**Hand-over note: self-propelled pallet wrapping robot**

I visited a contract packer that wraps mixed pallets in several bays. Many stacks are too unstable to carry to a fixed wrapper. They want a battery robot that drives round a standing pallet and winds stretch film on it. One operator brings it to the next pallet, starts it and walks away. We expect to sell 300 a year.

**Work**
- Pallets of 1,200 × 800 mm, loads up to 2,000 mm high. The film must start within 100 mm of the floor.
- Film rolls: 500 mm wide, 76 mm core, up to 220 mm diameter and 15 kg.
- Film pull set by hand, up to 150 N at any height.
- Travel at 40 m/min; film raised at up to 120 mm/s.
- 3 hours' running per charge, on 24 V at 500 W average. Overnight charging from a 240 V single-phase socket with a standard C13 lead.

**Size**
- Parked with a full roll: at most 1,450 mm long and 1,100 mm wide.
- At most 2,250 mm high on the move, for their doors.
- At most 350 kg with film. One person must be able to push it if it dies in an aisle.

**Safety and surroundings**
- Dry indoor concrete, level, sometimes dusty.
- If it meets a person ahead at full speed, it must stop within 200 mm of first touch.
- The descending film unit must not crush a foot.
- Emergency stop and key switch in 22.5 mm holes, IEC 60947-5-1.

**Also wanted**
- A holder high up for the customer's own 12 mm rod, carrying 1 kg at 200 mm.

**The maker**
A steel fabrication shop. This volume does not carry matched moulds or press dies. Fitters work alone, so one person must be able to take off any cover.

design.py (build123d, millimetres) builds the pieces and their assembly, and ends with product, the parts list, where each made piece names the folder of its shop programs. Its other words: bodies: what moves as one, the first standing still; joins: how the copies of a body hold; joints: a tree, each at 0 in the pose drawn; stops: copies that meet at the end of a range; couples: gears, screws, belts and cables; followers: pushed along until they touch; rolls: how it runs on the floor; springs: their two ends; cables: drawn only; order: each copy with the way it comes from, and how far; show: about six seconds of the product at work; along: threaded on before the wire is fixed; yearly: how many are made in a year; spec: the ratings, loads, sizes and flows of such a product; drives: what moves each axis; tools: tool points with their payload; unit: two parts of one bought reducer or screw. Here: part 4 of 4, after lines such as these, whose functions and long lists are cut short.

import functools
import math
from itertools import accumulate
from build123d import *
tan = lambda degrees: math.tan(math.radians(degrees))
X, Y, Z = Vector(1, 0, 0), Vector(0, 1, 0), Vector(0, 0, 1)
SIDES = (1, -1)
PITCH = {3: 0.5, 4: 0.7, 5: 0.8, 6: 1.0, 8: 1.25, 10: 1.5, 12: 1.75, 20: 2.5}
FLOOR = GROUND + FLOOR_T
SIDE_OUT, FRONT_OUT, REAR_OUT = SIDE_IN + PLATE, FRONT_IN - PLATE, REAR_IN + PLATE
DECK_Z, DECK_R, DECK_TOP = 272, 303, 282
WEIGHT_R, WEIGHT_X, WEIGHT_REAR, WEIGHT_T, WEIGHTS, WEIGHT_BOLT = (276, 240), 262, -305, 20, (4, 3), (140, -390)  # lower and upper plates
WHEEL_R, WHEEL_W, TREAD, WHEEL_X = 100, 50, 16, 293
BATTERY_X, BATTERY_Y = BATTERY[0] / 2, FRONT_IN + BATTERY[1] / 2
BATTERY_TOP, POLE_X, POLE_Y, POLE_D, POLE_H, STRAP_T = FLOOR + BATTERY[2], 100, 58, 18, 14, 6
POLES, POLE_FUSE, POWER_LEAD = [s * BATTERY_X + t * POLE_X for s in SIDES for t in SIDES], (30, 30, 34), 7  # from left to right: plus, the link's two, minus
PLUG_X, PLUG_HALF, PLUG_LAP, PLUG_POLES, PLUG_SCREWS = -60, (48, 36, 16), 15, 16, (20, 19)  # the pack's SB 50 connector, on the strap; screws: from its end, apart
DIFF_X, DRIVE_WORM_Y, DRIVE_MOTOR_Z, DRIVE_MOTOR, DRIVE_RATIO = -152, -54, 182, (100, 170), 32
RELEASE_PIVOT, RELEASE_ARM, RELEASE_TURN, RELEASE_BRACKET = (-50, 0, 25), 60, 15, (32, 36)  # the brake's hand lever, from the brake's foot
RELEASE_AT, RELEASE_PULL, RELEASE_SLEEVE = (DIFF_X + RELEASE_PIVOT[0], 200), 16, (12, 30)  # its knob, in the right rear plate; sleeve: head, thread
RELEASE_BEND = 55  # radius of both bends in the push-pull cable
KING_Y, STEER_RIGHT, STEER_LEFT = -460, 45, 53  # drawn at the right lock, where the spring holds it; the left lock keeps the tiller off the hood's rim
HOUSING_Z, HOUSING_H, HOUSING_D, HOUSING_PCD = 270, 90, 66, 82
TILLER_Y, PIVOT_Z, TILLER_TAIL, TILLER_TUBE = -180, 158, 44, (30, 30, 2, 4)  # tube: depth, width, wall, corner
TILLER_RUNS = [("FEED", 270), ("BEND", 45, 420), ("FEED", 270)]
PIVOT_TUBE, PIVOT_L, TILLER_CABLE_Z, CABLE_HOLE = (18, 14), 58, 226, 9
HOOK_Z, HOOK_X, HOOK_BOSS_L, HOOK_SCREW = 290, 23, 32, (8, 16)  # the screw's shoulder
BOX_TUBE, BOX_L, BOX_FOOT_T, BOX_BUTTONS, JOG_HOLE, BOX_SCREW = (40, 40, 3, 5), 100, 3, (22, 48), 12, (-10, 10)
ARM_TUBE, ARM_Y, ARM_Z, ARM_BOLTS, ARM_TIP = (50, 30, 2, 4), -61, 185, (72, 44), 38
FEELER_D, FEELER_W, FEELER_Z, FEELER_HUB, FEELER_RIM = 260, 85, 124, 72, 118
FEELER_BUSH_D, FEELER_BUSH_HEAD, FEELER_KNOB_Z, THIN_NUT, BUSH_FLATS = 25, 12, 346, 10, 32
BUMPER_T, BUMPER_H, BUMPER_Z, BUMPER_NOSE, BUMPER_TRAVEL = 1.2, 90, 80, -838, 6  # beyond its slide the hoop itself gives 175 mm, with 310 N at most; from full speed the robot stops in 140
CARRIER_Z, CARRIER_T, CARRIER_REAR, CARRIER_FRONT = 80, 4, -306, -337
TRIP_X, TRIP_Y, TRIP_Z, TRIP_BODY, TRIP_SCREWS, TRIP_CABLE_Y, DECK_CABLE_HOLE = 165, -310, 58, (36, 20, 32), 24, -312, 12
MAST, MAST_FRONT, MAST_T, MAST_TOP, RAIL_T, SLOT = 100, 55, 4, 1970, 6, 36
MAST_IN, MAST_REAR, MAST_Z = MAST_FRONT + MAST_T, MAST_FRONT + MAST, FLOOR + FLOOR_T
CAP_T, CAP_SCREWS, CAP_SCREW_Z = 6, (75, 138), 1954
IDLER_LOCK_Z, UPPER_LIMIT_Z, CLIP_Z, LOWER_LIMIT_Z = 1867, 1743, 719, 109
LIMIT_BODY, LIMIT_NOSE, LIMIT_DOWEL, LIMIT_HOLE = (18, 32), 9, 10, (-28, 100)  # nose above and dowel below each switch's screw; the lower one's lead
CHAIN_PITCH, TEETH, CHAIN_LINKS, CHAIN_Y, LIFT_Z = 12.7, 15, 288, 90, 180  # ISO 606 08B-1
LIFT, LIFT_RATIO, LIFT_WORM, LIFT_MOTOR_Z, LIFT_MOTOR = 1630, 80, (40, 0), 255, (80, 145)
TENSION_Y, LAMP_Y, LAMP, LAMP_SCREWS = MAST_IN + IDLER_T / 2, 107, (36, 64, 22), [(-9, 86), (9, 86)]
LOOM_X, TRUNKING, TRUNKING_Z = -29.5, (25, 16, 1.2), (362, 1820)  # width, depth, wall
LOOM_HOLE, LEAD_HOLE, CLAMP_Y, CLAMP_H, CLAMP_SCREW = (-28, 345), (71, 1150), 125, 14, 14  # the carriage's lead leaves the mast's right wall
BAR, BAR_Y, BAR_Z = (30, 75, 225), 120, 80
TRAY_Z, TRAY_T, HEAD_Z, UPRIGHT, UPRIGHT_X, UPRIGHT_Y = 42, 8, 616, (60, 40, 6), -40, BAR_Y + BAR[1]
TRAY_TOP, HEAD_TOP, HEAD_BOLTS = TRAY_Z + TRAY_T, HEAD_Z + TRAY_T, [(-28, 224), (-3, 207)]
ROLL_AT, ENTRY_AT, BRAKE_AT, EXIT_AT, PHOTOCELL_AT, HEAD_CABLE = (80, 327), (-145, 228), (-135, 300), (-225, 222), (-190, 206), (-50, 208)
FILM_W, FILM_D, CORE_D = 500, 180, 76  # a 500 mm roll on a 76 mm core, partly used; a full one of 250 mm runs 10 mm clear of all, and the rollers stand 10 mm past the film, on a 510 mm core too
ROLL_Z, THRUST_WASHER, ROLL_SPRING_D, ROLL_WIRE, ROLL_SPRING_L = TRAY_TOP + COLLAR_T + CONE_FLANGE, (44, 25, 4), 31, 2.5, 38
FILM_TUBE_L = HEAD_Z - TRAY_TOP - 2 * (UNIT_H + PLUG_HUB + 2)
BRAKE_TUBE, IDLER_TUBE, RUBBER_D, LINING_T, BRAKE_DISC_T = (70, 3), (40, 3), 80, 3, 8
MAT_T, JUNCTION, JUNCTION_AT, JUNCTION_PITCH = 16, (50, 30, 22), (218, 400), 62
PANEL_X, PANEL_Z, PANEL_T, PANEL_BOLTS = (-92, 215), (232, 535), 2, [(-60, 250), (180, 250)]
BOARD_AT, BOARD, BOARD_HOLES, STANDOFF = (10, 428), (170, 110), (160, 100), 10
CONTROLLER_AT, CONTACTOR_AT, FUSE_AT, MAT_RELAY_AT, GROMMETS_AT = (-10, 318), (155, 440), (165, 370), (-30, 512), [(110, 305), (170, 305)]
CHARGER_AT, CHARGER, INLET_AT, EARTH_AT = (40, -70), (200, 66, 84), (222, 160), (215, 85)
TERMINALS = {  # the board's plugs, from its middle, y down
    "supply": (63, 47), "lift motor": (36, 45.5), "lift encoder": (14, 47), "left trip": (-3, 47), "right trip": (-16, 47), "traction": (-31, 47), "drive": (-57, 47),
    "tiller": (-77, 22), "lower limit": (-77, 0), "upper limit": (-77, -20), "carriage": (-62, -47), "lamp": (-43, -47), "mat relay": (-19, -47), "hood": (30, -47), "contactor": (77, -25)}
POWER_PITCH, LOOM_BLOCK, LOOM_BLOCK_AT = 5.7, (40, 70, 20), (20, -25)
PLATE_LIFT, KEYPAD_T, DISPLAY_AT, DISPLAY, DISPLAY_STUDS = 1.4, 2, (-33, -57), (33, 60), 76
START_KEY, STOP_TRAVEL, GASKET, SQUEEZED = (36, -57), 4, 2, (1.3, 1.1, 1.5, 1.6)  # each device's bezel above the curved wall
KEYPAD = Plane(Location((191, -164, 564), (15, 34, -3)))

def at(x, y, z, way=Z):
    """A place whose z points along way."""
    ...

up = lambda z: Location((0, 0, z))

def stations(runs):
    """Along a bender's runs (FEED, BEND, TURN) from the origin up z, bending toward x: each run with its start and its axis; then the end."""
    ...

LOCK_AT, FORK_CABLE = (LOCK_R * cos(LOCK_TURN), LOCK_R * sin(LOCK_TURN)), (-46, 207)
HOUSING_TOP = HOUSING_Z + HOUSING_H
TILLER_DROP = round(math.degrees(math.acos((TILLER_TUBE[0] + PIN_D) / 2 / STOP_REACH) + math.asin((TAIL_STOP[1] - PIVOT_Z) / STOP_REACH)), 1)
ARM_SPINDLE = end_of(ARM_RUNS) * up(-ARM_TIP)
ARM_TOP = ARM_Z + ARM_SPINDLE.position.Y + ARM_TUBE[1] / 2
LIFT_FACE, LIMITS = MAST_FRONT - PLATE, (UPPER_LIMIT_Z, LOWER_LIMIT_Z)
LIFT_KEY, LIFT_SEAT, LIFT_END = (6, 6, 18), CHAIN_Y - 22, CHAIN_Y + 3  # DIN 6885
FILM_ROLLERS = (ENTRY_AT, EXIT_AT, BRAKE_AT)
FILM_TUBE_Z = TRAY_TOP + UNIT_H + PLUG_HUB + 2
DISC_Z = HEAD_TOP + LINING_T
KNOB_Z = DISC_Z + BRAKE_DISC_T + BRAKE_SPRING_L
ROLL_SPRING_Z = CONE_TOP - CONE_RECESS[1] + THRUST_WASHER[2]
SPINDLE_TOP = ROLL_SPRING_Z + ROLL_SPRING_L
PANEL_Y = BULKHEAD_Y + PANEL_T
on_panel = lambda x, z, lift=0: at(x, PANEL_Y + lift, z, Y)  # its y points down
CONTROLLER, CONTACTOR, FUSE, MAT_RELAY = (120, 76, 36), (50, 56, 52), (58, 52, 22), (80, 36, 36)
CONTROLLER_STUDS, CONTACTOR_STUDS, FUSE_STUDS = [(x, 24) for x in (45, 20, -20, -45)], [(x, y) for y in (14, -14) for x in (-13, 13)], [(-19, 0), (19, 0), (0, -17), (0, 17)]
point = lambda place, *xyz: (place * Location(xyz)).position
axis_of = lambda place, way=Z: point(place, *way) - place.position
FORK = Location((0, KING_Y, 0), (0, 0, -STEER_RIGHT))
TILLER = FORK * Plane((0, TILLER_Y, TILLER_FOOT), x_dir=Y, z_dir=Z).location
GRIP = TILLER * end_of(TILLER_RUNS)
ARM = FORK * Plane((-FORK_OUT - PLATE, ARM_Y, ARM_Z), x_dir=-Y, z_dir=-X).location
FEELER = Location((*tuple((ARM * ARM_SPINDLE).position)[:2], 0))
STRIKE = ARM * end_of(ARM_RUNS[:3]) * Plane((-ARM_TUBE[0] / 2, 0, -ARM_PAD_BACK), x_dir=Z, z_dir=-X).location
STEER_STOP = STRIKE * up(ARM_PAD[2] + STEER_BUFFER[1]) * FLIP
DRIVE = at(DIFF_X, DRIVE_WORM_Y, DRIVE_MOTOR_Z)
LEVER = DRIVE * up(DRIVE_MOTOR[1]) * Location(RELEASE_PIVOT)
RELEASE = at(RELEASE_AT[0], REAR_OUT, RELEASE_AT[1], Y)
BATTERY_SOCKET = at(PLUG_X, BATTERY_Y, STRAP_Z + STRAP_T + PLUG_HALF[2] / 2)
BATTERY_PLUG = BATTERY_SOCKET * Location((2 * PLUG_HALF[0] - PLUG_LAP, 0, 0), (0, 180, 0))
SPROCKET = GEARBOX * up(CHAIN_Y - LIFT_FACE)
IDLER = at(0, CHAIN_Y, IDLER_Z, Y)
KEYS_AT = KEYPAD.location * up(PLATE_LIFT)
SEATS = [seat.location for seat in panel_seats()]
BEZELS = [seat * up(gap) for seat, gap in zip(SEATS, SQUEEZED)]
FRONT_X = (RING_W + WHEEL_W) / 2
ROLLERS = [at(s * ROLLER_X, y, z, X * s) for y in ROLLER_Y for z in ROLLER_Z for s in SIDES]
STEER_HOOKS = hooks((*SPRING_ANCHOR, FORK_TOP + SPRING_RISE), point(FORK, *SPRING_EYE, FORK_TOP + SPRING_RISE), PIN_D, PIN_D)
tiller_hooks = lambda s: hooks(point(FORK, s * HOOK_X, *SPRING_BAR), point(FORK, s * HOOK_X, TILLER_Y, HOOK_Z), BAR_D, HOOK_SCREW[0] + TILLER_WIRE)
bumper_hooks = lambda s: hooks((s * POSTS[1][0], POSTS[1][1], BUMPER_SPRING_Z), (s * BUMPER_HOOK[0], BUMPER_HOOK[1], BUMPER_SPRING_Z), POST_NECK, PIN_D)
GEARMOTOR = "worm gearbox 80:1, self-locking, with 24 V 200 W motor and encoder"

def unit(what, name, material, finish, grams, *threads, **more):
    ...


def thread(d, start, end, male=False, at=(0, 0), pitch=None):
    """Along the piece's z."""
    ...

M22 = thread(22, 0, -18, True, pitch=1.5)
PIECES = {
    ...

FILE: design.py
    **unit("star knob 60, M12", "Feeler knob", "PA6", "black plastic", 70, thread(12, 5, 25)),
    **unit("star knob 60, M12, wide hub", "Brake knob", "PA6", "black plastic", 75, thread(12, 0, 25)),
    **unit("star knob 40, M10 x 20 stud", "Roll knob", "PA6", "black plastic", 40, thread(10, 0, -20, True)),
    **unit("star knob 25, M6 x 15 stud", "Accessory knob", "PA6", "black plastic", 11, thread(6, 0, -15, True)),
    **unit("LED warning lamp 24 V 2 W, amber", "Warning lamp", "PC", "#f07a1e plastic", 50, *(thread(4, 0, 12, at=(x, y - LAMP_Y)) for x, y in LAMP_SCREWS)),
    **unit(GEARMOTOR, "Lift gearbox", "aluminium A380", "aluminium", 1900),
    **unit(GEARMOTOR, "Lift shaft", "steel", "steel", 850, thread(6, LIFT_END - LIFT_FACE, LIFT_END - LIFT_FACE - 14)),
    **unit(GEARMOTOR, "Lift motor", "steel", "black paint", 1900),
    **unit(GEARMOTOR, "Lift rotor", "steel", "steel", 1500),
    **unit(GEARMOTOR, "Lift encoder", "PA6", "black plastic", 60),
    **unit("sprocket 08B-1, 15 teeth, keyed bore 18", "Drive sprocket", "steel", "blackened steel", 310),
    **unit("idler sprocket 08B-1, 15 teeth, with ball bearing", "Idler sprocket", "steel", "blackened steel", 180),
    **unit("idler sprocket 08B-1, 15 teeth, with ball bearing", "Idler sleeve", "steel", "steel", 60),
    **unit(f"roller chain ISO 606 08B-1, 12.7 mm pitch, {CHAIN_LINKS - 1} links", "Chain", "steel", "blackened steel", 2500),
    **unit("connecting link 08B-1 with K2 attachments", "Anchor link", "steel", "blackened steel", 18),
    **unit("inductive limit switch 24 V, NPN, normally closed, 4 mm range", "Limit switch", "PBT-GF30", "#d9a21b plastic", 45, thread(6, 0, 15)),
    **unit("screw-on cable clip, M6", "Cable clip", "PA6", "black plastic", 8, thread(6, 0, 14)),
    **unit("self-adhesive mini trunking 25 x 16, cut to length", "Trunking", "PVC", "white plastic", 190),
    **unit("flange bearing KFL001", "Flange bearing", "zinc", "zinc steel", 50), **unit("flange bearing KFL001", "Flange bearing ring", "steel", "steel", 20),
    **unit("rubber roller sleeve 80 x 70, NBR 70 Shore A", "Rubber cover", "rubber NBR", "black rubber", 755),
    **unit("stretch film roll, 500 mm on a 76 mm core", "Film roll", "LDPE", "#e8e8e6 plastic", 9700, prop=True),
    **unit(f"self-adhesive safety mat with 8k2 end resistor, {MAT_T} mm, cut to outline, 24 V 0.1 A", "Foot mat", "foam", "black rubber", 500),
    **unit("junction box with three cable grips, 24 V 5 A", "Junction box", "PA6", "black plastic", 35),
    **unit("photocell 24 V, diffuse, NPN, 1 m range", "Photocell", "ABS", "black plastic", 40),
    **unit("grommet for a 40 mm hole", "Grommet", "rubber", "black rubber", 5),
    **unit("grommet for a 9 mm hole in a 2 mm wall", "Tiller grommet", "rubber", "black rubber", 1),
    **unit("grommet for a 9 mm hole in a 4 mm wall", "Lead grommet", "rubber", "black rubber", 1),
    **unit("stand-off clamp for a 4 mm cable", "Lead clamp", "PA6", "black plastic", 4),
    **unit("grommet for a 12 mm hole in a 10 mm wall", "Deck grommet", "rubber", "black rubber", 2),
    **unit("grommet for a 20 mm hole in a 4 mm wall", "Mast grommet", "rubber", "black rubber", 2),
    **unit("push-in cable sleeve for a 10 mm bore", "Cable bush", "rubber", "black rubber", 1),
    **unit("grommet for a 9 mm hole in an 8 mm wall", "Plate grommet", "rubber", "black rubber", 1),
    **unit("DC motor controller 24 V 70 A", "Traction controller", "aluminium", "aluminium", 480),
    **unit("DC contactor, two poles, 24 V 80 A", "Contactor", "PA6", "black plastic", 370),
    **unit("three-way fuse block 32 V, with 60 A, 20 A and 15 A fuses", "Main fuse", "PA6", "black plastic", 110),
    **unit("safety relay for 8k2 mats, 24 V, with one safety and one signal contact, 2 A", "Mat relay", "PA6", "#d9a21b plastic", 120),
    **unit("self-adhesive terminal block, 20 ways, 24 V 5 A", "Loom block", "PA6", "black plastic", 45),
    **unit("battery charger 240 V to 24 V 12 A, with mains fuse and drive inhibit", "Charger", "aluminium", "black paint", 1500),
    **unit("mains inlet IEC 60320 C14, 240 V 10 A", "Mains inlet", "PA6", "black plastic", 15),
    **unit("rubber washer 18 x 6.4 x 5", "Side pad", "rubber", "black rubber", 2), **unit("self-adhesive rubber pad 12 x 4.5", "Rim pad", "rubber", "black rubber", 1),
    **unit("self-adhesive foam pad 80 x 40 x 10", "Strap pad", "foam", "black rubber", 4), **unit("self-adhesive foam pad 50 x 16 x 7", "Battery pad", "foam", "black rubber", 1),
    **unit("rubber washer 18 x 6.4 x 7", "Back spacer", "rubber", "black rubber", 2),
    **unit("rubber well nut M4 with brass insert, for an 8 mm hole", "Well nut", "rubber", "black rubber", 1.5, thread(4, PLATE_LIFT, -12.6)),
    **unit("rubber washer 29 x 22 x 2", "Device gasket", "rubber", "black rubber", 1),
    **unit("self-adhesive membrane keypad, 12 keys", "Membrane keypad", "PET", "#d9d41c plastic", 30),
    **unit("LCD display module 5 V, I2C", "Display", "glass", "#7a6a4a plastic", 30),
    **unit("emergency stop button 22 mm, normally closed, 24 V 6 A", "Stop button", "PA6", "#f2d500 plastic", 40, M22),
    **unit("emergency stop button 22 mm, normally closed, 24 V 6 A", "Stop mushroom", "PA6", "#d8342a plastic", 15),
    **unit("key switch 22 mm, 24 V 6 A", "Key switch", "PA6", "black plastic", 55, M22),
    **unit("push button 22 mm, two poles, 24 V 6 A", "Push button", "PA6", "black plastic", 35, M22),
    **unit("panel nut M22 x 1.5", "Device nut", "PA6", "black plastic", 3, thread(22, 0, 7, pitch=1.5)),
    **unit("key with plastic bow", "Switch key", "brass", "black plastic", 7), **unit("split key ring 20", "Key ring", "steel", "steel", 1),
}

# ---------------------------------------------------------------- links and joints
ids = lambda name, *numbers: [f"{name}-{n}" for n in numbers]
every = lambda name, count: ids(name, *range(1, count + 1))
one = lambda *names: [f"{name}-1" for name in names]
xyz = lambda v: [round(c, 4) + 0.0 for c in v]
SIDE_NAMES, IDLERS = ("left", "right"), ("entry roller", "idler roller")

BODIES = {
    "frame": [],
    **{f"{side} wheel": [f"{side.title()} half shaft-1", *(f"{name}-{n}" for name in ("Wheel key", "Wheel hub", "Rear wheel", "Rear tread", "Wheel washer", "Wheel screw"))] for n, side in enumerate(SIDE_NAMES, 1)},
    "drive rotor": one("Drive rotor"),
    "release knob": one("Release knob"),
    "brake lever": one("Brake lever"),
    "bumper": [*one("Bumper strip", "Bumper carrier"), *every("Bumper screw", 4), *every("Bumper nut", 4), *every("Spring pin", 2), *every("Spring pin nut", 2)],
    **{f"{side} trip": ids("Trip plunger", n) for n, side in enumerate(SIDE_NAMES, 1)},
    "fork": [*one("Kingpin", "Kingpin spacer", "Kingpin washer", "Kingpin nut", "Fork crown", "Crown disc", "Lock pin", "Left fork plate", "Right fork plate", "Fork front", "Spring bar", "Plate grommet", "Front axle", "Tiller buffer",
                  "Buffer nut", "Feeler arm", "Arm flange", "Arm cap", "Arm pad", "Feeler bush", "Feeler lock nut"), "Spring pin-4", "Spring pin nut-4", *every("Kingpin bearing inner", 2), *every("Cable bush", 2), *every("Cheek", 2), *every("Cheek pin", 2),
             *every("Cheek pin screw", 4), *every("Front axle screw", 2), *every("Axle ring", 3), *every("Wheel bearing inner", 4), *every("Wheel spacer", 2), *every("Arm screw", 4)],
    **{f"{side} front wheel": [f"Front wheel-{n}", f"Front tread-{n}", *ids("Wheel bearing outer", 2 * n - 1, 2 * n)] for n, side in enumerate(SIDE_NAMES, 1)},
    "tiller": [*one("Tiller", "Pivot tube", "Tiller grommet", "Box foot", "Button box", "Box plug", "Hook boss"), *every("Hook screw", 2), *every("Pivot bush", 2), *every("Handle loop", 2), *every("Jog button", 2), *every("Box screw", 2)],
    "feeler spindle": [*one("Feeler spindle", "Feeler knob", "Feeler bearing sleeve"), *every("Feeler wheel nut", 2)],
    "feeler wheel": one("Feeler rim", "Feeler tyre"),
    "lift shaft": [*one("Lift shaft", "Sprocket key", "Drive sprocket", "Sprocket guard", "Sprocket screw"), *every("Sprocket washer", 3)],
    "lift rotor": one("Lift rotor"),
    "idler sprocket": one("Idler sprocket"),
    "carriage": [*one("Trolley bar", "Chain anchor", "Anchor link", "Foot mat", "Junction box", "Tray", "Upright", "Head lug", "Head plate", "Roll spindle", "Roll spindle screw", "Spindle collar", "Roll spring", "Roll washer", "Roll knob", "Photocell"),
                 *every("Roller axle", 4), *every("Roller clip", 8), *every("Slide pad", 2), *every("Pad screw", 4), *every("Flag screw", 2), *every("Anchor screw", 2), *every("Upright screw", 2),
                 *every("Head plate screw", 2), *every("Link screw", 4), *every("Flange bearing", 6), *every("Flange bearing screw", 12), *every("Photocell screw", 2), *every("Junction box screw", 2), "Plate grommet-2"],
    **{f"guide roller {n}": ids("Guide roller", n) for n in range(1, 9)},
    "film roll": one("Film roll", "Core cone"),
    "upper cone": ["Core cone-2", "Thrust washer-1"],
    "brake roller": [*one("Brake tube", "Rubber cover", "Brake shaft", "Cross pin", "Brake disc", "Brake lining", "Brake spring"), "Stub shaft-5", *every("Brake plug", 2), *ids("Flange bearing ring", 3, 6)],
    "brake knob": one("Brake knob"),
    **{name: [f"Idler tube-{n}", *ids("Idler plug", 2 * n - 1, 2 * n), *ids("Stub shaft", 2 * n - 1, 2 * n), *ids("Flange bearing ring", n, n + 3)] for n, name in enumerate(IDLERS, 1)},
    "stop button": one("Stop mushroom"),
}


def joint(name, kind, on, place, moves=None, **more):
    """About or along the z of its place."""
    return {"name": name, "type": kind, "on": on, "moves": moves or name, "at": xyz(place.position), "axis": xyz(axis_of(place)), **more}


FEELER_SETTING = [round(360 * mm / PITCH[20]) for mm in (ARM_TOP + THIN_NUT - FEELER_KNOB_Z, ARM_TOP - ARM_TUBE[1] - FEELER_BUSH_HEAD - FEELER_Z - FEELER_HUB / 2 - THIN_NUT)]
JOINTS = [
    *(joint(f"{side} wheel", "hinge", "frame", at(s * WHEEL_X, 0, WHEEL_R, X)) for s, side in zip(SIDES, SIDE_NAMES)),
    joint("drive rotor", "hinge", "frame", DRIVE),
    joint("release knob", "slide", "frame", RELEASE, range=[0, RELEASE_PULL], holds_by=one("Release knob", "Release sleeve")),
    joint("brake lever", "hinge", "frame", LEVER * at(0, 0, 0, -X), range=[0, RELEASE_TURN]),
    joint("bumper", "slide", "frame", at(0, CARRIER_FRONT, CARRIER_Z, Y), range=[0, BUMPER_TRAVEL]),
    *(joint(f"{side} trip", "slide", "frame", at(s * TRIP_X, TRIP_Y, TRIP_Z, Y), range=[0, BUMPER_TRAVEL + 1]) for s, side in zip(SIDES, SIDE_NAMES)),
    joint("steering", "hinge", "frame", FORK * up(HOUSING_Z), "fork", range=[0, STEER_RIGHT + STEER_LEFT]),
    *(joint(f"{side} front wheel", "hinge", "fork", FORK * at(s * FRONT_X, 0, WHEEL_R, X)) for s, side in zip(SIDES, SIDE_NAMES)),
    joint("tiller", "hinge", "fork", FORK * at(0, TILLER_Y, PIVOT_Z, X), range=[0, TILLER_DROP], holds_by="hand"),  # a hand holds it down; let go, its springs park it
    joint("feeler height", "screw", "fork", FEELER * up(ARM_TOP), "feeler spindle", pitch=PITCH[20], range=FEELER_SETTING, holds_by=one("Feeler lock nut", "Feeler spindle")),
    joint("feeler wheel", "hinge", "feeler spindle", FEELER * up(FEELER_Z)),
    joint("lift", "slide", "frame", at(0, MAST_REAR, BAR_Z), "carriage", range=[0, LIFT]),
    joint("lift shaft", "hinge", "frame", SPROCKET),
    joint("lift rotor", "hinge", "frame", at(*LIFT_WORM, LIFT_MOTOR_Z)),
    joint("idler sprocket", "hinge", "frame", IDLER),
    *(joint(f"guide roller {n}", "hinge", "carriage", place) for n, place in enumerate(ROLLERS, 1)),
    joint("film roll", "hinge", "carriage", at(*ROLL_AT, ROLL_Z)),
    joint("upper cone", "hinge", "carriage", at(*ROLL_AT, ROLL_Z + FILM_W)),
    joint("brake roller", "hinge", "carriage", at(*BRAKE_AT, FILM_TUBE_Z)),
    joint("brake knob", "screw", "brake roller", at(*BRAKE_AT, KNOB_Z), pitch=PITCH[12], range=[-1070, 720], holds_by=one("Brake knob", "Brake spring")),  # further up, the spring is slack and the knob screws off
    *(joint(name, "hinge", "carriage", at(*xy, FILM_TUBE_Z)) for name, xy in zip(IDLERS, FILM_ROLLERS)),
    joint("stop button", "slide", "frame", SEATS[0], range=[-STOP_TRAVEL, 0], holds_by=one("Stop mushroom", "Stop button")),
]

joined = lambda how, first, *others: [[other, first, how] for other in others]
paired = lambda how, first, second: [[a, b, how] for a, b in zip(first, second)]
ROLLER_TUBES, ROLLER_PLUGS, ROLLER_SHAFTS = every("Idler tube", 2) + one("Brake tube"), every("Idler plug", 4) + every("Brake plug", 2), every("Stub shaft", 5) + one("Brake shaft")
# Medium thread lock goes on every fixing screw, buffer stud and tie rod in a tapped metal hole, on the release sleeve, on the feeler knob and on the accessory post's nut.
JOINS = [
    *joined("weld", "Floor plate-1", *one("Front plate", "Bulkhead", "Left rear plate", "Right rear plate"), *every("Side plate", 2), *every("Well plate", 2), *every("Guide post", 4)),
    *joined("weld", "Front plate-1", "Deck-1", "Buffer seat-1", *every("Side plate", 2)), *joined("weld", "Bulkhead-1", *every("Side plate", 2), *every("Well plate", 2)),
    *paired("weld", every("Well plate", 2), one("Left rear plate", "Right rear plate")),

    *joined("weld", "Fork crown-1", *one("Kingpin", "Crown disc", "Lock pin", "Left fork plate", "Right fork plate", "Fork front")), *joined("weld", "Crown disc-1", *one("Kingpin", "Lock pin")),
    *joined("weld", "Fork front-1", *one("Left fork plate", "Right fork plate"), *every("Cheek", 2)), *joined("weld", "Spring bar-1", *every("Cheek", 2)),
    *joined("weld", "Tiller-1", *one("Pivot tube", "Hook boss", "Box foot"), *every("Handle loop", 2)), *joined("weld", "Button box-1", "Box foot-1", *every("Handle loop", 2)),
    *joined("weld", "Feeler arm-1", *one("Arm flange", "Arm cap", "Arm pad")),
    *joined("weld", "Mast channel-1", *one("Mast foot", "Motor plate"), *every("Rail", 2), *every("Mast wing", 2)), *joined("weld", "Mast foot-1", *every("Rail", 2)),
    *joined("weld", "Upright-1", *one("Tray", "Head lug")),
    *joined("press", "Kingpin housing-1", *every("Kingpin bearing outer", 2)), *joined("press", "Pivot tube-1", *every("Pivot bush", 2)), *joined("press", "Kingpin-1", *every("Cable bush", 2)),
    *paired("press", every("Wheel bearing outer", 4), ids("Front wheel", 1, 1, 2, 2)),
    ["Feeler bush-1", "Feeler arm-1", "press"],
    ["Box plug-1", "Button box-1", "press"],
    *joined("press", "Trolley bar-1", *every("Roller axle", 4)), ["Cross pin-1", "Brake shaft-1", "press"], *joined("press", "Mast channel-1", *every("Switch dowel", 2)),
    *paired("press", every("Pole cover", 3), ids("Battery", 1, 1, 2)), ["Pole fuse-1", "Battery-2", "clamp"],
    *paired("press", ROLLER_PLUGS, ROLLER_SHAFTS), *paired("press", ROLLER_PLUGS, [tube for tube in ROLLER_TUBES for _ in SIDES]),
    *joined("press", "Electrical panel-1", *every("Clinch nut", 8), *every("Standoff", 4)), *joined("press", "Keypad plate-1", *every("Display stud", 2)),
    ["Rubber cover-1", "Brake tube-1", "glue"], ["Brake lining-1", "Brake disc-1", "glue"], *joined("glue", "Keypad plate-1", *one("Membrane keypad", "Loom block")), ["Trunking-1", "Mast channel-1", "glue"],
    *joined("glue", "Deck-1", *every("Rim pad", 2)), *joined("glue", "Battery strap-1", *every("Strap pad", 2)), ["Foot mat-1", "Tray-1", "glue"],
    *paired("glue", every("Battery pad", 4), ["Battery stop-1", "Bulkhead-1", "Battery stop-2", "Bulkhead-1"]),
    *paired("glue", every("Side pad", 2) + every("Back spacer", 2), every("Side plate", 2) + one("Left rear plate", "Right rear plate")),
    ["Film roll-1", "Core cone-1", "rests"], *joined("linked", "Key ring-1", *every("Switch key", 2)),
    ["Switch key-1", "Key switch-1", "press"],  # the lock's tumblers hold the key
]


# ---------------------------------------------------------------- order of assembly
def put(copies, way=Z, travel=60):
    return [{"put": [copies] if isinstance(copies, str) else copies, "from": xyz(way), "travel": travel}]


def each(name, ways, travel=60, first=1):
    """The copies of a piece one by one, each from its own side."""
    return [step for n, way in enumerate(ways, first) for step in put(f"{name}-{n}", way, travel)]


def group(name, *steps):
    return [{"group": name, "steps": sum(steps, [])}]


led = lambda copy, *moves: [{"put": [copy], "path": [xyz(move) for move in moves]}]
in_place = lambda copy, how: [{"put": [copy], "in_place": how}]
bearing = lambda name, n, way, travel=30: put([f"{name} bearing outer-{n}", f"{name} bearing inner-{n}"], way, travel)
bearing_unit = lambda n, way: put([f"Flange bearing-{n}", f"Flange bearing ring-{n}"], way) + put(ids("Flange bearing screw", 2 * n - 1, 2 * n), way)
FX, FY, KZ, GX, GY, GZ = axis_of(FORK, X), axis_of(FORK, Y), KEYPAD.z_dir, *(axis_of(GRIP, way) for way in (X, Y, Z))
OUT, FORK_SIDES, SEAT_WAYS = (X, -X), (FX, -FX), [axis_of(seat) for seat in SEATS]


def front_wheel(n, out):
    return group(f"front wheel {n}", put([f"Front wheel-{n}", f"Front tread-{n}"]), bearing("Wheel", 2 * n - 1, out), put(f"Wheel spacer-{n}", -out), bearing("Wheel", 2 * n, -out))


def nutted(name, copy, nut, way):
    """The lock nut is run onto the stud first."""
    return group(name, put(copy), put(nut, way))


def film_roller(name, n, *cover):
    """Each shaft is pressed into its plug on the bench, and the plugs then into the tube."""
    ends = [(ROLLER_PLUGS[k], ROLLER_SHAFTS[k], out) for k, out in ((2 * n - 2, -Z), (2 * n - 1, Z))]
    plugs = [group(plug.lower(), put(plug), put(shaft, -out, 130)) for plug, shaft, out in ends]
    return sum(plugs, []) + group(name, put(ROLLER_TUBES[n - 1]), *cover, *(put(f"@{plug.lower()}", out) for plug, _, out in ends))


ORDER = sum([
    put("Floor plate-1"), put(every("Guide post", 4)), put("Front plate-1"), put("Bulkhead-1"), each("Side plate", OUT), put(every("Well plate", 2)),
    put(one("Left rear plate", "Right rear plate"), Y), put("Deck-1"), put("Buffer seat-1", -Y), put(every("Deck grommet", 2), Z, 20),
    put(one("Transaxle housing", "Drive motor", "Drive rotor", "Drive brake and encoder", "Brake lever", "Left half shaft", "Right half shaft"), Z, 300), put(every("Transaxle screw", 4)),
    put(one("Release sleeve", "Release knob"), Y),
    put(every("Wheel key", 2), Y, 20), *(put([f"Wheel hub-{n}", f"Rear wheel-{n}", f"Rear tread-{n}"], way, 80) for n, way in enumerate(OUT, 1)), each("Wheel washer", OUT), each("Wheel screw", OUT),
    put("Charger-1", Z, 300), put(every("Charger screw", 2)), put("Earth washer-1"), put("Earth stud-1"), put("Mains inlet-1", Y), put(every("Inlet screw", 2), Y),
    *(put([f"Trip switch-{n}", f"Trip plunger-{n}"], -Y, 80) for n in (1, 2)), put(every("Trip switch screw", 4)),
    group("bumper", put("Bumper carrier-1"), put(every("Spring pin", 2)), put(every("Spring pin nut", 2), -Z),
          put("Bumper strip-1", -Y, 600), each("Bumper screw", (X, X, -X, -X), 30), each("Bumper nut", (-X, -X, X, X), 14)),
    led("@bumper", 58 * Z, -300 * Y),
    *(led(copy, 48 * Z, -300 * Y) for copy in every("Post washer", 4)), put(every("Post clip", 4), -Y, 20), *(led(copy, 40 * Z, -300 * Y) for copy in every("Bumper spring", 2)),
    put("Spring pin-3", -Z), put("Spring pin nut-3"), put("Steering buffer-1", axis_of(STEER_STOP)),
    group("kingpin housing", put("Kingpin housing-1"), bearing("Kingpin", 1, -Z), put("Kingpin spacer-1", Z, 90), bearing("Kingpin", 2, Z)), put("@kingpin housing"), put(every("Housing screw", 4)),
    front_wheel(1, FX), front_wheel(2, -FX),
    group("front axle", put("Front axle-1"), put("Axle ring-2", FX, 80), put("@front wheel 1", FX, 80), put("@front wheel 2", -FX, 80), put("Axle ring-1", FX), put("Axle ring-3", -FX)),
    nutted("tiller buffer", "Tiller buffer-1", "Buffer nut-1", FY),
    group("fork", put("Fork crown-1"), put("Crown disc-1"), put("Kingpin-1"), put("Lock pin-1"), put(one("Left fork plate", "Right fork plate"), -Z), put("Fork front-1", -Z), put(every("Cheek", 2), -FY),
          put("Spring bar-1", -Z, 80), put("Plate grommet-1", -FY, 20), put("Cable bush-1", -Z, 20), put("Spring pin-4"), put("Spring pin nut-4", -Z), put("@tiller buffer", -FY, 90), put("@front axle", -Z, 160), each("Front axle screw", FORK_SIDES),
          put("Cheek pin-2", -Z), each("Cheek pin screw", FORK_SIDES, first=3)),
    put("@fork", -Z, 380), put("Kingpin washer-1"), put("Kingpin nut-1"), put("Cable bush-2", Z, 20), put("Steering spring-1", Z.cross(STEER_HOOKS[0] - STEER_HOOKS[1]).normalized(), 200),
    group("feeler", put("Feeler arm-1"), put("Arm flange-1", FX), put("Arm cap-1", axis_of(ARM * ARM_SPINDLE)), put("Arm pad-1", axis_of(STRIKE)), put("Feeler bush-1", -Z), put("Feeler spindle-1", -Z, 320), put("Feeler lock nut-1", Z, 90), put("Feeler knob-1"),
          put("Feeler wheel nut-1", -Z, 110), put(one("Feeler bearing sleeve", "Feeler rim", "Feeler tyre"), -Z, 110), put("Feeler wheel nut-2", -Z)),
    led("@feeler", -10 * FY, -10 * FX, -300 * Y - 300 * X), put(every("Arm screw", 4), -FX, 20),
    group("panel", put("Electrical panel-1"), put(every("Clinch nut", 8), -Y), put(every("Standoff", 4), -Y), put(every("Grommet", 2), Y), put("Control board-1", Y), put(every("Board screw", 4), Y),
          put(one("Traction controller", "Contactor", "Main fuse", "Mat relay"), Y), put(every("Device screw", 8), Y)),
    put("@panel", Z, 300), *(led(copy, 70 * Y, 400 * Z) for copy in every("Panel screw", 2)),
    group("gearmotor", put(one("Lift gearbox", "Lift shaft", "Lift motor", "Lift rotor", "Lift encoder")), put("Sprocket key-1", -X, 20), put("Drive sprocket-1", Y),
          each("Sprocket washer", 3 * [Y]), put("Sprocket guard-1", Y), put("Sprocket screw-1", Y)),
    group("trolley", put("Trolley bar-1"), put(every("Roller axle", 4), X, 90), each("Guide roller", 4 * OUT), put(every("Roller clip", 8), -Y, 15), each("Slide pad", (Z, -Z)), each("Pad screw", (Z, Z, -Z, -Z)),
          put(every("Flag screw", 2), -Y), put("Chain anchor-1", X), put(every("Anchor screw", 2), X)),
    group("chain idler", put("Idler plate-1"), put(one("Idler sprocket", "Idler sleeve"), Y), put("Idler guard-1", Y), put("Idler screw-1", Y)),
    nutted("lower buffer", "End buffer-1", "Buffer nut-2", -Z), nutted("upper buffer", "End buffer-2", "Buffer nut-3", Z), nutted("accessory knob", "Accessory knob-1", "Accessory knob nut-1", -X),
    group("cap", put("Mast cap-1"), put("Warning lamp-1"), put(every("Lamp screw", 2), -Z), put("@upper buffer", -Z)),
    group("mast", put("Mast channel-1"), put(every("Rail", 2), Y), put("Mast foot-1", -Z), each("Mast wing", OUT), put("Motor plate-1", -Y), put(every("Switch dowel", 2), -Y), led("@lower buffer", 10 * Z, 80 * Y),
          put("@gearmotor", -Y, 80), put(every("Gearbox screw", 4), -Y), put("Trunking-1", Z, MAST_TOP - TRUNKING_Z[0] + 20),
          put("Limit switch-2", Y, 120), led("Cable clip-1", 30 * Y, 7 * X, 90 * Y), put("Limit switch-1", Y, 120), put(every("Mast front screw", 3), -Y, 18), put("Mast grommet-1", -Y, 20), each("Lead grommet", (-X, -Y), 20), put("Lead clamp-1", -X), put("Lead clamp screw-1", -X),
          put("@trolley", Z, MAST_TOP), put("Accessory post-1", X), led("Accessory post nut-1", -14 * X, 120 * Z), put("Accessory socket-1", -Y, 100), put("Socket set screw-1", X), put("@accessory knob", X),
          put("@chain idler", Z, 140), led("Idler washer-1", -40 * Z, 120 * Y), led("Idler lock nut-1", -40 * Z, 120 * Y), put("Idler lock screw-1", -Y),
          put("Anchor link-1", X), put(every("Link screw", 4), X),
          in_place("Chain-1", "wound"),  # it is hung over the idler and led round the sprocket; through the mast's window its ends go on the link's two pins
          put("Window cover-1", X), put(every("Cover screw", 2), X), put("@cap"), each("Mast cap screw", (X, X, -X, -X)), put("Tension screw-1")),
    put("@mast", Z, 500), put(every("Mast foot screw", 4), Z, 500), put(every("Mast wing screw", 4), Y),
    *(film_roller(name, n) for n, name in enumerate(IDLERS, 1)), film_roller("brake roller", 3, put("Rubber cover-1", Z, FILM_TUBE_L + 20)),
    group("head", put("Head plate-1"), put("Plate grommet-2"), *(bearing_unit(n, -Z) for n in (4, 5, 6)), put("Photocell-1"), put(every("Photocell screw", 2))),
    group("brake disc", put("Brake disc-1"), put("Brake lining-1", -Z)),
    group("carriage", put("Tray-1"), put("Upright-1"), put("Head lug-1"), put("Foot mat-1", -Z), put("Junction box-1", -X), put(every("Junction box screw", 2), -X),
          put("Spindle collar-1"), put("Roll spindle-1"), put("Roll spindle screw-1", -Z), put("Core cone-1", Z, 600),
          *(bearing_unit(n, Z) for n in (1, 2, 3)), *(put(f"@{name}") for name in (*IDLERS, "brake roller")), put("@head", Z, 110), put(every("Head plate screw", 2)),
          put("Cross pin-1", X), put("@brake disc", Z, 70), put("Brake spring-1"), put("Brake knob-1")),
    put("@carriage", Y, 100), put(every("Upright screw", 2), Y), put("Film roll-1", Z, 600), put("Core cone-2", Z, 110), put("Thrust washer-1", Z, 80), put("Roll spring-1"), put("Roll washer-1"), put("Roll knob-1"),
    put(every("Battery stop", 2), Z, 260), each("Battery stop screw", (X, X, -X, -X)), each("Battery pad", (-X, -Y, X, -Y), 30),
    put(every("Tie rod", 2), Z, 280), put(every("Tie spacer", 2), Z, 280), each("Battery", (Z, Z), 520), put(every("Side buffer", 2), Z, 260), each("Side buffer screw", OUT),
    group("strap", put("Battery strap-1"), put(every("Strap pad", 2), -Z), put(one("Battery socket", "Battery plug")), put(every("Socket screw", 2))),
    put(every("Pole cover", 3)), put("Pole fuse-1"), put("@strap"), put(every("Tie nut", 2)),
    each("Nose weight", WEIGHTS[0] * [Z], 130), each("Top weight", WEIGHTS[1] * [Z], 130), put(every("Weight screw", 2), Z, 160), each("Side pad", OUT), put(every("Rim pad", 2)), put(every("Back spacer", 2), Y),
    group("keypad", put("Keypad plate-1"), put(every("Display stud", 2), KZ), put("Display-1", -KZ), put(every("Display nut", 2), -KZ), put("Loom block-1", -KZ), put("Membrane keypad-1", KZ)),
    group("hood", put("Hood-1"), put(every("Well nut", 4), KZ, 20), put("Keypad gasket-1", KZ), put("@keypad", KZ), put(every("Keypad screw", 4), KZ), each("Device gasket", SEAT_WAYS),
          put(one("Stop button", "Stop mushroom"), SEAT_WAYS[0]), put("Key switch-1", SEAT_WAYS[1]), each("Push button", SEAT_WAYS[2:]),
          each("Device gasket", [-way for way in SEAT_WAYS], first=5), each("Device nut", [-way for way in SEAT_WAYS])),
    led("@hood", 400 * Z, -800 * Y), each("Hood washer", (Y, Y, *OUT), 20), each("Hood screw", (Y, Y, *OUT), 24),
    put("Switch key-1", SEAT_WAYS[1]), put("Switch key-2", SEAT_WAYS[1]), in_place("Key ring-1", "opened"),
    group("tiller", put("Tiller-1"), put("Pivot tube-1", FX), put("Hook boss-1", FX), put("Box foot-1", GZ), put("Button box-1", GZ), each("Handle loop", (GY, -GY)), put(every("Jog button", 2), GX), each("Box screw", (GY, -GY), 20), put("Box plug-1", GZ),
          each("Pivot bush", FORK_SIDES), put("Cheek pin-1", FX, 80), put("Tiller grommet-1", -FX, 20)),
    put("@tiller", -FY, 80), each("Cheek pin screw", FORK_SIDES),
    # Each tension spring is stretched and hooked over its pins; its way in is three straight moves
    *(led(f"Tiller spring-{n}", 40 * (tiller_hooks(s)[1] - tiller_hooks(s)[0]).normalized(), 20 * s * FX, -80 * FY) for n, s in enumerate(SIDES, 1)), each("Hook screw", FORK_SIDES, 30),
], [])


# ---------------------------------------------------------------- cables
def run(d, *corners, body="frame", radius=None):
    """Straight lengths between the corners, with a bend at each: of 3.2 diameters' radius, unless the cable needs a wider one."""
    corners = [Vector(c) for c in corners]
    ways = [(b - a).normalized() for a, b in zip(corners, corners[1:])]
    stops = [(corners[0], ways[0])]
    for corner, before, after in zip(corners[1:], ways, ways[1:]):
        reach = (radius or 3.2 * d) * tan(before.get_angle(after) / 2)
        stops += [(corner - before * reach, before), (corner + after * reach, after)]
    stops.append((corners[-1], ways[-1]))
    return [[body, xyz(place), xyz(way)] for place, way in stops]


def cable(d, *corners, then=(), finish="black rubber", body="frame"):
    return {"d": d, "finish": finish, "through": run(d, *corners, body=body) + list(then)}


def plug(name, y, pin=(0, 0)):
    """Out of one of the board's plugs, as far as y; pin picks one corner of a power plug."""
    x, top, z = point(on_panel(*BOARD_AT, STANDOFF), *(middle + side * POWER_PITCH / 2 for middle, side in zip(TERMINALS[name], pin)), 1.6)
    return (x, top, z), (x, y, z)


def on_block(u, v, deep=0):
    """A point behind the loom block's back."""
    return point(KEYS_AT, LOOM_BLOCK_AT[0] + u, LOOM_BLOCK_AT[1] + v, -LOOM_BLOCK[2] - deep)


def to_device(place, depth, u, v, *by):
    """From the loom block into the back of a device on the hood."""
    return cable(3, on_block(u, v), on_block(u, v, 16), *by, point(place, 0, 0, -depth - 24), point(place, 0, 0, -depth))


def to_front(name, shift):
    """From the board through the first grommet, to above the batteries."""
    _, (x, y, z) = start = plug(name, -54)
    return *start, (x, y, GROMMETS_AT[0][1] + 8), (GROMMETS_AT[0][0] + shift, y, GROMMETS_AT[0][1] + 8), (GROMMETS_AT[0][0] + shift, -250, GROMMETS_AT[0][1] + 8)


def to_mast(name, dx, dz, y):
    """From the board through the hole in the mast's front wall."""
    x, z = LOOM_HOLE[0] + dx, LOOM_HOLE[1] + dz
    return *plug(name, -50), (x, 10, z), (x, y, z)


def stud(case, size, studs, n, side=(0, 0)):
    """The flank of a terminal stud; side is (x, z)."""
    return point(on_panel(*case), studs[n][0] + 5 * side[0], studs[n][1] - 5 * side[1], size[2] + 4)


pole = lambda n, z=BATTERY_TOP + POLE_H: (POLES[n], BATTERY_Y + POLE_Y, z)
out_of = lambda half, side, *lengths: [point(half, -length, -side * PLUG_POLES / 2, 0) for length in lengths]  # side 1 is plus
leaving = lambda start, *moves: list(accumulate((Vector(m) for m in moves), initial=Vector(start)))
B_PLUS, B_MINUS, MOTOR_A, MOTOR_B = (stud(CONTROLLER_AT, CONTROLLER, CONTROLLER_STUDS, n, (0, -1)) for n in range(4))
FUSE_IN, FUSE_OUT = stud(FUSE_AT, FUSE, FUSE_STUDS, 1, (0, -1)), stud(FUSE_AT, FUSE, FUSE_STUDS, 0, (0, 1))
LINE, LOAD = stud(CONTACTOR_AT, CONTACTOR, CONTACTOR_STUDS, 0, (0, -1)), stud(CONTACTOR_AT, CONTACTOR, CONTACTOR_STUDS, 1, (1, 0))
LIFT_POLE = [stud(CONTACTOR_AT, CONTACTOR, CONTACTOR_STUDS, n) + 4 * Y for n in (2, 3)]
LIFT_FUSE, CHARGE_FUSE = (stud(FUSE_AT, FUSE, FUSE_STUDS, n) + 4 * Y for n in (2, 3))
DUCT_Y, OVER_PANEL, LOOP_Z, PALE = MAST_IN + TRUNKING[1] / 2, PANEL_Z[1] + 20, 345, "#b4b4ae rubber"
RED, CHARGER_END = "#b3261e rubber", CHARGER_AT[0] + CHARGER[0] / 2
TILLER_PATH = [["tiller", xyz(place.position), xyz(axis_of(place))] for place in (TILLER * station for station, _, _ in list(stations(TILLER_RUNS))[1:])]
LEAD_X, MAT_Z, OVER_WEIGHTS = UPRIGHT_X - 14, TRAY_Z - MAT_T / 2, DECK_TOP + sum(WEIGHTS) * WEIGHT_T + 16
LEVER_TIP, OVER_POLES, PLUG_Z = point(LEVER, 0, 7, RELEASE_ARM), 312, BATTERY_PLUG.position.Z
SLEEVE_TAIL = point(RELEASE, 0, 0, -RELEASE_SLEEVE[1])
RELEASE_RISE_Y = (SLEEVE_TAIL.Y + DRIVE_WORM_Y + RELEASE_BRACKET[1]) / 2  # the release cable rises midway between its sleeve and its bracket
tiller_hole = lambda x, z=TILLER_CABLE_Z: point(FORK, x, TILLER_Y, z)

# Supply rails and what hangs on them
#   Mains 240 V 6 A: inlet > charger, which has its own mains and output fuses; the earth core > the stud on a bare spot of the floor plate.
#   Battery 24 V: two 12 V batteries in series, with a 100 A fuse in their link > battery plug > fuse block: 60 A > contactor, 10 mm2; 20 A > board and the contactor's second pole, 2.5 mm2; 15 A > charger, 2.5 mm2.
#   Switched 24 V 45 A: contactor > traction controller (70 A) > drive motor (16 A, 34 A peak), 10 mm2; second pole > the board's 15 A fuse and lift bridge > lift motor (11 A, 19 A peak), 2.5 mm2, plugs of 23 A a pin.
#     A ramp on the board's speed line holds every start to 0.3 m/s2, so that the steered wheels stay down with the film pulling at the top of the mast.
#   Control 24 V 2 A: the board's 3 A fuse > key switch > mat relay, warning lamp (low-side switch).
#     Each limit switch also bars its direction at the lift bridge, past the chip; a broken lead counts as the end reached.
#   Stop circuit 24 V 0.7 A: control rail > stop button > mat relay > left and right trip switch > drive brake, and on through its release switch > contactor coil (brake and coil each on a low-side switch).
#     Any one of them cuts both motors and sets the brake; while the brake is released by hand, no motor runs. The chip reads which contact is open, and so tests both trip switches at every bump.
#     The mat relay watches the mat's 8k2 end resistor: a foot, a broken core or a pulled plug drops it, and its signal contact then bars the lift bridge's down input.
#     To get free: the tiller's back button works a force-guided relay on the board, which bridges the trip switches and, with its other pole, takes FORWARD from the traction controller and gives it REVERSE.
#     No lead but their own carries the trip switches' two ends. The hood's manual button bridges the mat relay, to raise the carriage. Nothing bridges the stop button.
#   Logic 5 V 0.5 A: the board's converter > controller chip, display, keypad, push and jog buttons, both encoders, speed and direction lines to the traction controller.
#   Inhibit: charger > traction controller; it does not drive while it is plugged in.
CABLES = [
    cable(POWER_LEAD, pole(1), pole(1, OVER_POLES), pole(2, OVER_POLES), pole(2, BATTERY_TOP + POLE_FUSE[2])),
    cable(POWER_LEAD, pole(0), pole(0, OVER_POLES), *((x, -166, PLUG_Z) for x in (150, PLUG_X - 60)), *out_of(BATTERY_SOCKET, 1, 60, 0), finish=RED),
    cable(POWER_LEAD, pole(3), pole(3, OVER_POLES), (PLUG_X - 70, BATTERY_Y + PLUG_POLES / 2, OVER_POLES), *out_of(BATTERY_SOCKET, -1, 25, 0)),
    cable(POWER_LEAD, *out_of(BATTERY_PLUG, 1, 0, GROMMETS_AT[1][0] + 4 - BATTERY_PLUG.position.X), *((GROMMETS_AT[1][0] + 4, y, 301) for y in (-150, FUSE_IN.Y)), FUSE_IN, finish=RED),
    cable(POWER_LEAD, *leaving(FUSE_OUT, 12 * Z), LINE - 12 * Z, LINE, finish=RED),
    cable(POWER_LEAD, *leaving(LOAD, 32 * X, -166 * Z), B_PLUS - 29 * Z, B_PLUS, finish=RED),
    cable(POWER_LEAD, *out_of(BATTERY_PLUG, -1, 0, GROMMETS_AT[0][0] - BATTERY_PLUG.position.X), (GROMMETS_AT[0][0], -150, 299), (GROMMETS_AT[0][0], B_MINUS.Y, 299), (GROMMETS_AT[0][0], B_MINUS.Y, 248), B_MINUS - 41 * Z, B_MINUS),
    *(cable(POWER_LEAD, *leaving(start, -drop * Z), (DIFF_X + 47, start.Y, start.Z - drop)) for start, drop in ((MOTOR_A, 44), (MOTOR_B, 26))),
    cable(4, *leaving((CHARGER_END, -60, 100), 55 * X, (CHARGE_FUSE.Z - 100) * Z), CHARGE_FUSE + 14 * Y, CHARGE_FUSE, finish=RED),
    cable(4, *leaving((CHARGER_END, B_MINUS.Y, 100), 25 * X, 138 * Z), B_MINUS - 51 * Z, B_MINUS),
    cable(7, *leaving((INLET_AT[0], REAR_OUT - 22, INLET_AT[1]), -156 * Y, -80 * Z), (CHARGER_END, -54, 80)),
    cable(3, (EARTH_AT[0], REAR_OUT - 22, INLET_AT[1]), (*EARTH_AT, INLET_AT[1]), (*EARTH_AT, FLOOR + 7.6), finish="#7fae2a rubber"),
    cable(3.5, *plug("supply", -58, (1, -1)), LIFT_FUSE + (-40, 16, 12), LIFT_FUSE + 16 * Y, LIFT_FUSE, finish=RED),
    cable(3.5, *leaving(LIFT_FUSE, 46 * Y), LIFT_POLE[1] + 16 * Y, LIFT_POLE[1], finish=RED),
    cable(3.5, *plug("supply", -50, (-1, -1)), LIFT_POLE[0] + (-32, 14, 0), LIFT_POLE[0] + 14 * Y, LIFT_POLE[0], finish=RED),
    cable(3.5, *plug("supply", -48, (0, 1)), B_MINUS + (0, 20, 5), B_MINUS + (0, 4, 5)),
    cable(6, *plug("lift motor", LIFT_WORM[1] - 39)),
    cable(4, *leaving(plug("lift encoder", -64)[0], 34 * Y, 30 * Z, 38.5 * Y)),
    cable(5, *plug("drive", DRIVE_WORM_Y), (DIFF_X + 44, DRIVE_WORM_Y, plug("drive", 0)[0][2])),
    {"d": 5, "finish": "black rubber", "through": [["release knob", xyz(SLEEVE_TAIL), xyz(-Y)],
                                                   *run(5, SLEEVE_TAIL, *((RELEASE_AT[0], RELEASE_RISE_Y, z) for z in (RELEASE_AT[1], LEVER_TIP.Z)), (RELEASE_AT[0], DRIVE_WORM_Y + RELEASE_BRACKET[0], LEVER_TIP.Z), radius=RELEASE_BEND)[1:],
                                                   ["brake lever", xyz(LEVER_TIP), xyz(-Y)]]},
    cable(3, *leaving(plug("traction", 0)[0], 40 * Y, -40 * Z, -15.6 * Y)),
    cable(3, (CONTROLLER_AT[0] - 42, -90, FLOOR + CHARGER[2]), (CONTROLLER_AT[0] - 42, -90, CONTROLLER_AT[1] - CONTROLLER[1] / 2)),
    cable(3, *plug("contactor", -76), (CONTACTOR_AT[0] - CONTACTOR[0] / 2, -76, plug("contactor", 0)[0][2])),
    *(cable(3, *to_front(f"{side} trip", 7 * s), *((s * TRIP_X, y, GROMMETS_AT[0][1] + 8) for y in (WEIGHT_REAR + 20, TRIP_CABLE_Y)), (s * TRIP_X, TRIP_CABLE_Y, FLOOR + TRIP_BODY[2])) for s, side in zip(SIDES, SIDE_NAMES)),
    cable(4, *to_front("tiller", 0), (90, -275, OVER_WEIGHTS), (0, KING_Y + 60, OVER_WEIGHTS), (0, KING_Y, OVER_WEIGHTS), (0, KING_Y, HOUSING_TOP + 40), finish=PALE, then=[
        *run(4, (0, KING_Y, HOUSING_Z), *(point(FORK, *p) for p in ((0, 0, FORK_CABLE[1]), (-20, -72, FORK_CABLE[1]), (FORK_CABLE[0], -92, FORK_CABLE[1]), (FORK_CABLE[0], -135, FORK_CABLE[1]),
                                                                     (-52, TILLER_Y - 28, 156), (-52, TILLER_Y - 52, 190), (-48, TILLER_Y - 28, 210))), body="fork"),
        *run(4, tiller_hole(-30), tiller_hole(0), tiller_hole(0, TILLER_CABLE_Z + 20), body="tiller"),
        *run(4, point(FORK, -9, TILLER_Y, HOOK_Z - 20) + 9.5 * FY, point(FORK, -9, TILLER_Y, HOOK_Z + 20) + 9.5 * FY, body="tiller"),
        *TILLER_PATH, ["tiller", xyz(point(GRIP, 3, 0, BOX_FOOT_T + BOX_BUTTONS[0])), xyz(GZ)], ["tiller", xyz(point(GRIP, 4, 0, BOX_FOOT_T + BOX_BUTTONS[1])), xyz(GZ)]]),
    *(cable(2, *(point(GRIP, 9, s * y, BOX_FOOT_T + BOX_BUTTONS[n]) for y, n in ((6, 0), (14, 0), (14, 1), (6, 1))), finish=finish, body="tiller") for s, finish in zip(SIDES, (RED, "black rubber"))),
    cable(3, *plug("lower limit", -50), *((plug("lower limit", 0)[0][0], 30, z) for z in (400, LIMIT_HOLE[1])), *((x, y, LIMIT_HOLE[1]) for x, y in ((LIMIT_HOLE[0], 30), (LIMIT_HOLE[0], 72), (-LIMIT_BODY[0] / 2, 72)))),
    cable(3, *to_mast("upper limit", 0, 5, DUCT_Y), (LOOM_HOLE[0], DUCT_Y, UPPER_LIMIT_Z), (-LIMIT_BODY[0] / 2, DUCT_Y, UPPER_LIMIT_Z)),
    cable(3, *to_mast("lamp", -4, 3, DUCT_Y - 2), *((x, y, MAST_TOP - 10) for x, y in ((LOOM_HOLE[0] - 4, DUCT_Y - 2), (LOOM_HOLE[0], LAMP_Y + 4), (0, LAMP_Y))), (0, LAMP_Y, MAST_TOP + CAP_T)),
    cable(4, *to_mast("carriage", 4, 1, LEAD_HOLE[0]), (LOOM_HOLE[0] + 4, *LEAD_HOLE), *((-MAST / 2 - CLAMP_H, y, LEAD_HOLE[1] - drop) for y, drop in ((LEAD_HOLE[0], 0), (MAST_REAR + 10, 0), (MAST_REAR + 10, 140))),
          then=run(4, (LEAD_X, UPRIGHT_Y - 12, 330), (LEAD_X, UPRIGHT_Y - 12, JUNCTION_AT[1]), (LEAD_X, JUNCTION_AT[0] - JUNCTION[1] / 2, JUNCTION_AT[1]), body="carriage")),
    cable(4, (*HEAD_CABLE, JUNCTION_AT[1] + JUNCTION[0] / 2), (*HEAD_CABLE, HEAD_TOP + 18), *((PHOTOCELL_AT[0] + dx, PHOTOCELL_AT[1], HEAD_TOP + 18) for dx in (60, 23)), body="carriage"),
    cable(4, (LEAD_X, JUNCTION_AT[0], JUNCTION_AT[1] - JUNCTION[0] / 2), (LEAD_X, JUNCTION_AT[0], 130), *((LEAD_X, y, z) for y, z in ((UPRIGHT_Y - 14, 90), (UPRIGHT_Y - 14, MAT_Z), (UPRIGHT_Y, MAT_Z))), body="carriage"),
    cable(5, *leaving(plug("mat relay", 0)[0], 60 * Y, (MAT_RELAY_AT[1] - plug("mat relay", 0)[0][2]) * Z), (plug("mat relay", 0)[0][0], PANEL_Y + MAT_RELAY[2], MAT_RELAY_AT[1])),
    # The hood's loom has one latched plug, and lies in a loop over the batteries: the hood is set down beside the robot with it still plugged in.
    cable(9, *plug("hood", -50), *((plug("hood", 0)[0][0], y, z) for y, z in ((-50, OVER_PANEL + 5), (-150, OVER_PANEL + 5), (-150, LOOP_Z))),
          (-200, -150, LOOP_Z), (-200, -222, LOOP_Z), (180, -222, LOOP_Z), on_block(0, -5, 50), on_block(0, -5)),
    cable(3, on_block(-12, LOOM_BLOCK[1] / 2, -8), *(point(KEYS_AT, 0, 85, w) for w in (-12, KEYPAD_T))),
    to_device(KEYS_AT * Location(DISPLAY_AT), 12, -14, -24), to_device(BEZELS[0], 42, 8, -28),
    *(to_device(bezel, 42, u, 26, (160 + u, -122, OVER_PANEL), (160 + u, -60, OVER_PANEL)) for bezel, u in zip(BEZELS[1:], (-8, 8, 0))),
]

turned = lambda mm, d: round(360 * mm / (math.pi * d))
driven = lambda mm: {name: turned(mm, 2 * WHEEL_R) for name in ("right wheel", "left front wheel", "right front wheel")}
wrapped = lambda mm: {"film roll": turned(mm, FILM_D), "upper cone": turned(mm, FILM_D), "brake roller": turned(mm, RUBBER_D), **{name: -turned(mm, IDLER_TUBE[0]) for name in IDLERS}, "feeler wheel": -turned(mm, FEELER_D)}

product = {
    "name": "Self-propelled pallet wrapping robot",
    "yearly": 300,
    "pieces": PIECES,
    "bodies": BODIES,
    "joins": JOINS,
    "joints": JOINTS,
    "stops": [
        {"joint": "steering", "at": 0, "between": one("Arm pad", "Steering buffer")}, {"joint": "steering", "at": STEER_RIGHT + STEER_LEFT, "between": one("Lock pin", "Deck")},
        {"joint": "tiller", "at": 0, "between": one("Tiller", "Tiller buffer")}, {"joint": "tiller", "at": TILLER_DROP, "between": ["Tiller-1", "Cheek pin-2"]},
        {"joint": "bumper", "at": 0, "between": one("Bumper carrier", "Guide post")}, {"joint": "bumper", "at": BUMPER_TRAVEL, "between": one("Bumper carrier", "Guide post")},
        {"joint": "feeler height", "at": FEELER_SETTING[0], "between": one("Feeler knob", "Feeler lock nut")}, {"joint": "feeler height", "at": FEELER_SETTING[1], "between": one("Feeler wheel nut", "Feeler bush")},
        {"joint": "brake knob", "at": -1070, "between": one("Brake knob", "Brake shaft")},
        {"joint": "lift", "at": 0, "between": one("Trolley bar", "End buffer")}, {"joint": "lift", "at": LIFT, "between": ["Trolley bar-1", "End buffer-2"]}],
    "couples": [
        {"follows": "drive rotor", "drive": "right wheel", "ratio": DRIVE_RATIO, "between": one("Drive rotor", "Right half shaft"), "unit": True},
        {"follows": "left wheel", "drive": "right wheel", "ratio": 1, "between": one("Left half shaft", "Right half shaft"), "unit": True},
        {"follows": "brake lever", "drive": "release knob", "ratio": RELEASE_TURN / RELEASE_PULL, "cable": True},
        {"follows": "lift shaft", "drive": "lift", "between": one("Drive sprocket", "Anchor link"), "belt": "Chain-1"},
        {"follows": "idler sprocket", "drive": "lift shaft", "between": one("Idler sprocket", "Drive sprocket"), "belt": "Chain-1"},
        {"follows": "lift rotor", "drive": "lift shaft", "ratio": LIFT_RATIO, "between": one("Lift rotor", "Lift shaft"), "unit": True}],
    "followers": [{"joint": f"{side} trip", "between": [f"Trip plunger-{n}", "Bumper carrier-1"], "toward": -1} for n, side in enumerate(SIDE_NAMES, 1)],
    "rolls": {"along": [0, -1, 0], "wheels": [["right wheel", "Rear tread-2"], ["left wheel", "Rear tread-1"]], "driven_by": "right wheel"},
    "springs": [
        {"copy": "Steering spring-1", "from": ["frame", xyz(STEER_HOOKS[0])], "to": ["fork", xyz(STEER_HOOKS[1])]},
        *({"copy": f"Tiller spring-{n}", "from": ["fork", xyz(tiller_hooks(s)[0])], "to": ["tiller", xyz(tiller_hooks(s)[1])]} for n, s in enumerate(SIDES, 1)),
        *({"copy": f"Bumper spring-{n}", "from": ["frame", xyz(bumper_hooks(s)[0])], "to": ["bumper", xyz(bumper_hooks(s)[1])]} for n, s in enumerate(SIDES, 1)),
        {"copy": "Roll spring-1", "from": ["upper cone", [*ROLL_AT, ROLL_SPRING_Z]], "to": ["carriage", [*ROLL_AT, SPINDLE_TOP]]},
        {"copy": "Brake spring-1", "from": ["brake roller", [*BRAKE_AT, DISC_Z + BRAKE_DISC_T]], "to": ["brake knob", [*BRAKE_AT, KNOB_Z]]}],

    "drives": [
        {"joint": "right wheel", "by": one("Drive motor", "Drive rotor"), "rated": 30, "peak": 65, "speed": 390, "brake": True},  # it drives both wheels through the differential; the torque is their sum
        {"joint": "lift", "by": one("Lift motor", "Lift rotor"), "rated": 800, "peak": 1400, "speed": 120, "brake": True}],
    "tools": [{"on": "Roll spindle-1", "at": [*ROLL_AT, ROLL_Z + FILM_W / 2], "payload_kg": 15}],
    "cables": CABLES,
    "order": ORDER,
    "show": [
        {"move": {"steering": STEER_RIGHT, "tiller": 45}, "seconds": 1},
        {"move": driven(400), "seconds": 1},
        {"move": {"tiller": 0}, "seconds": 0.6},
        {"move": {**driven(1400), **wrapped(1000), "lift": LIFT}, "seconds": 2.5, "steady": True},
        {"move": {**driven(2200), **wrapped(1800), "lift": 0}, "seconds": 2, "steady": True},
        {"move": {"steering": 0}, "seconds": 0.6}],
    "spec": {"grams": 260000, "volts": 24, "watts": 500, "run_hours": 3},
}
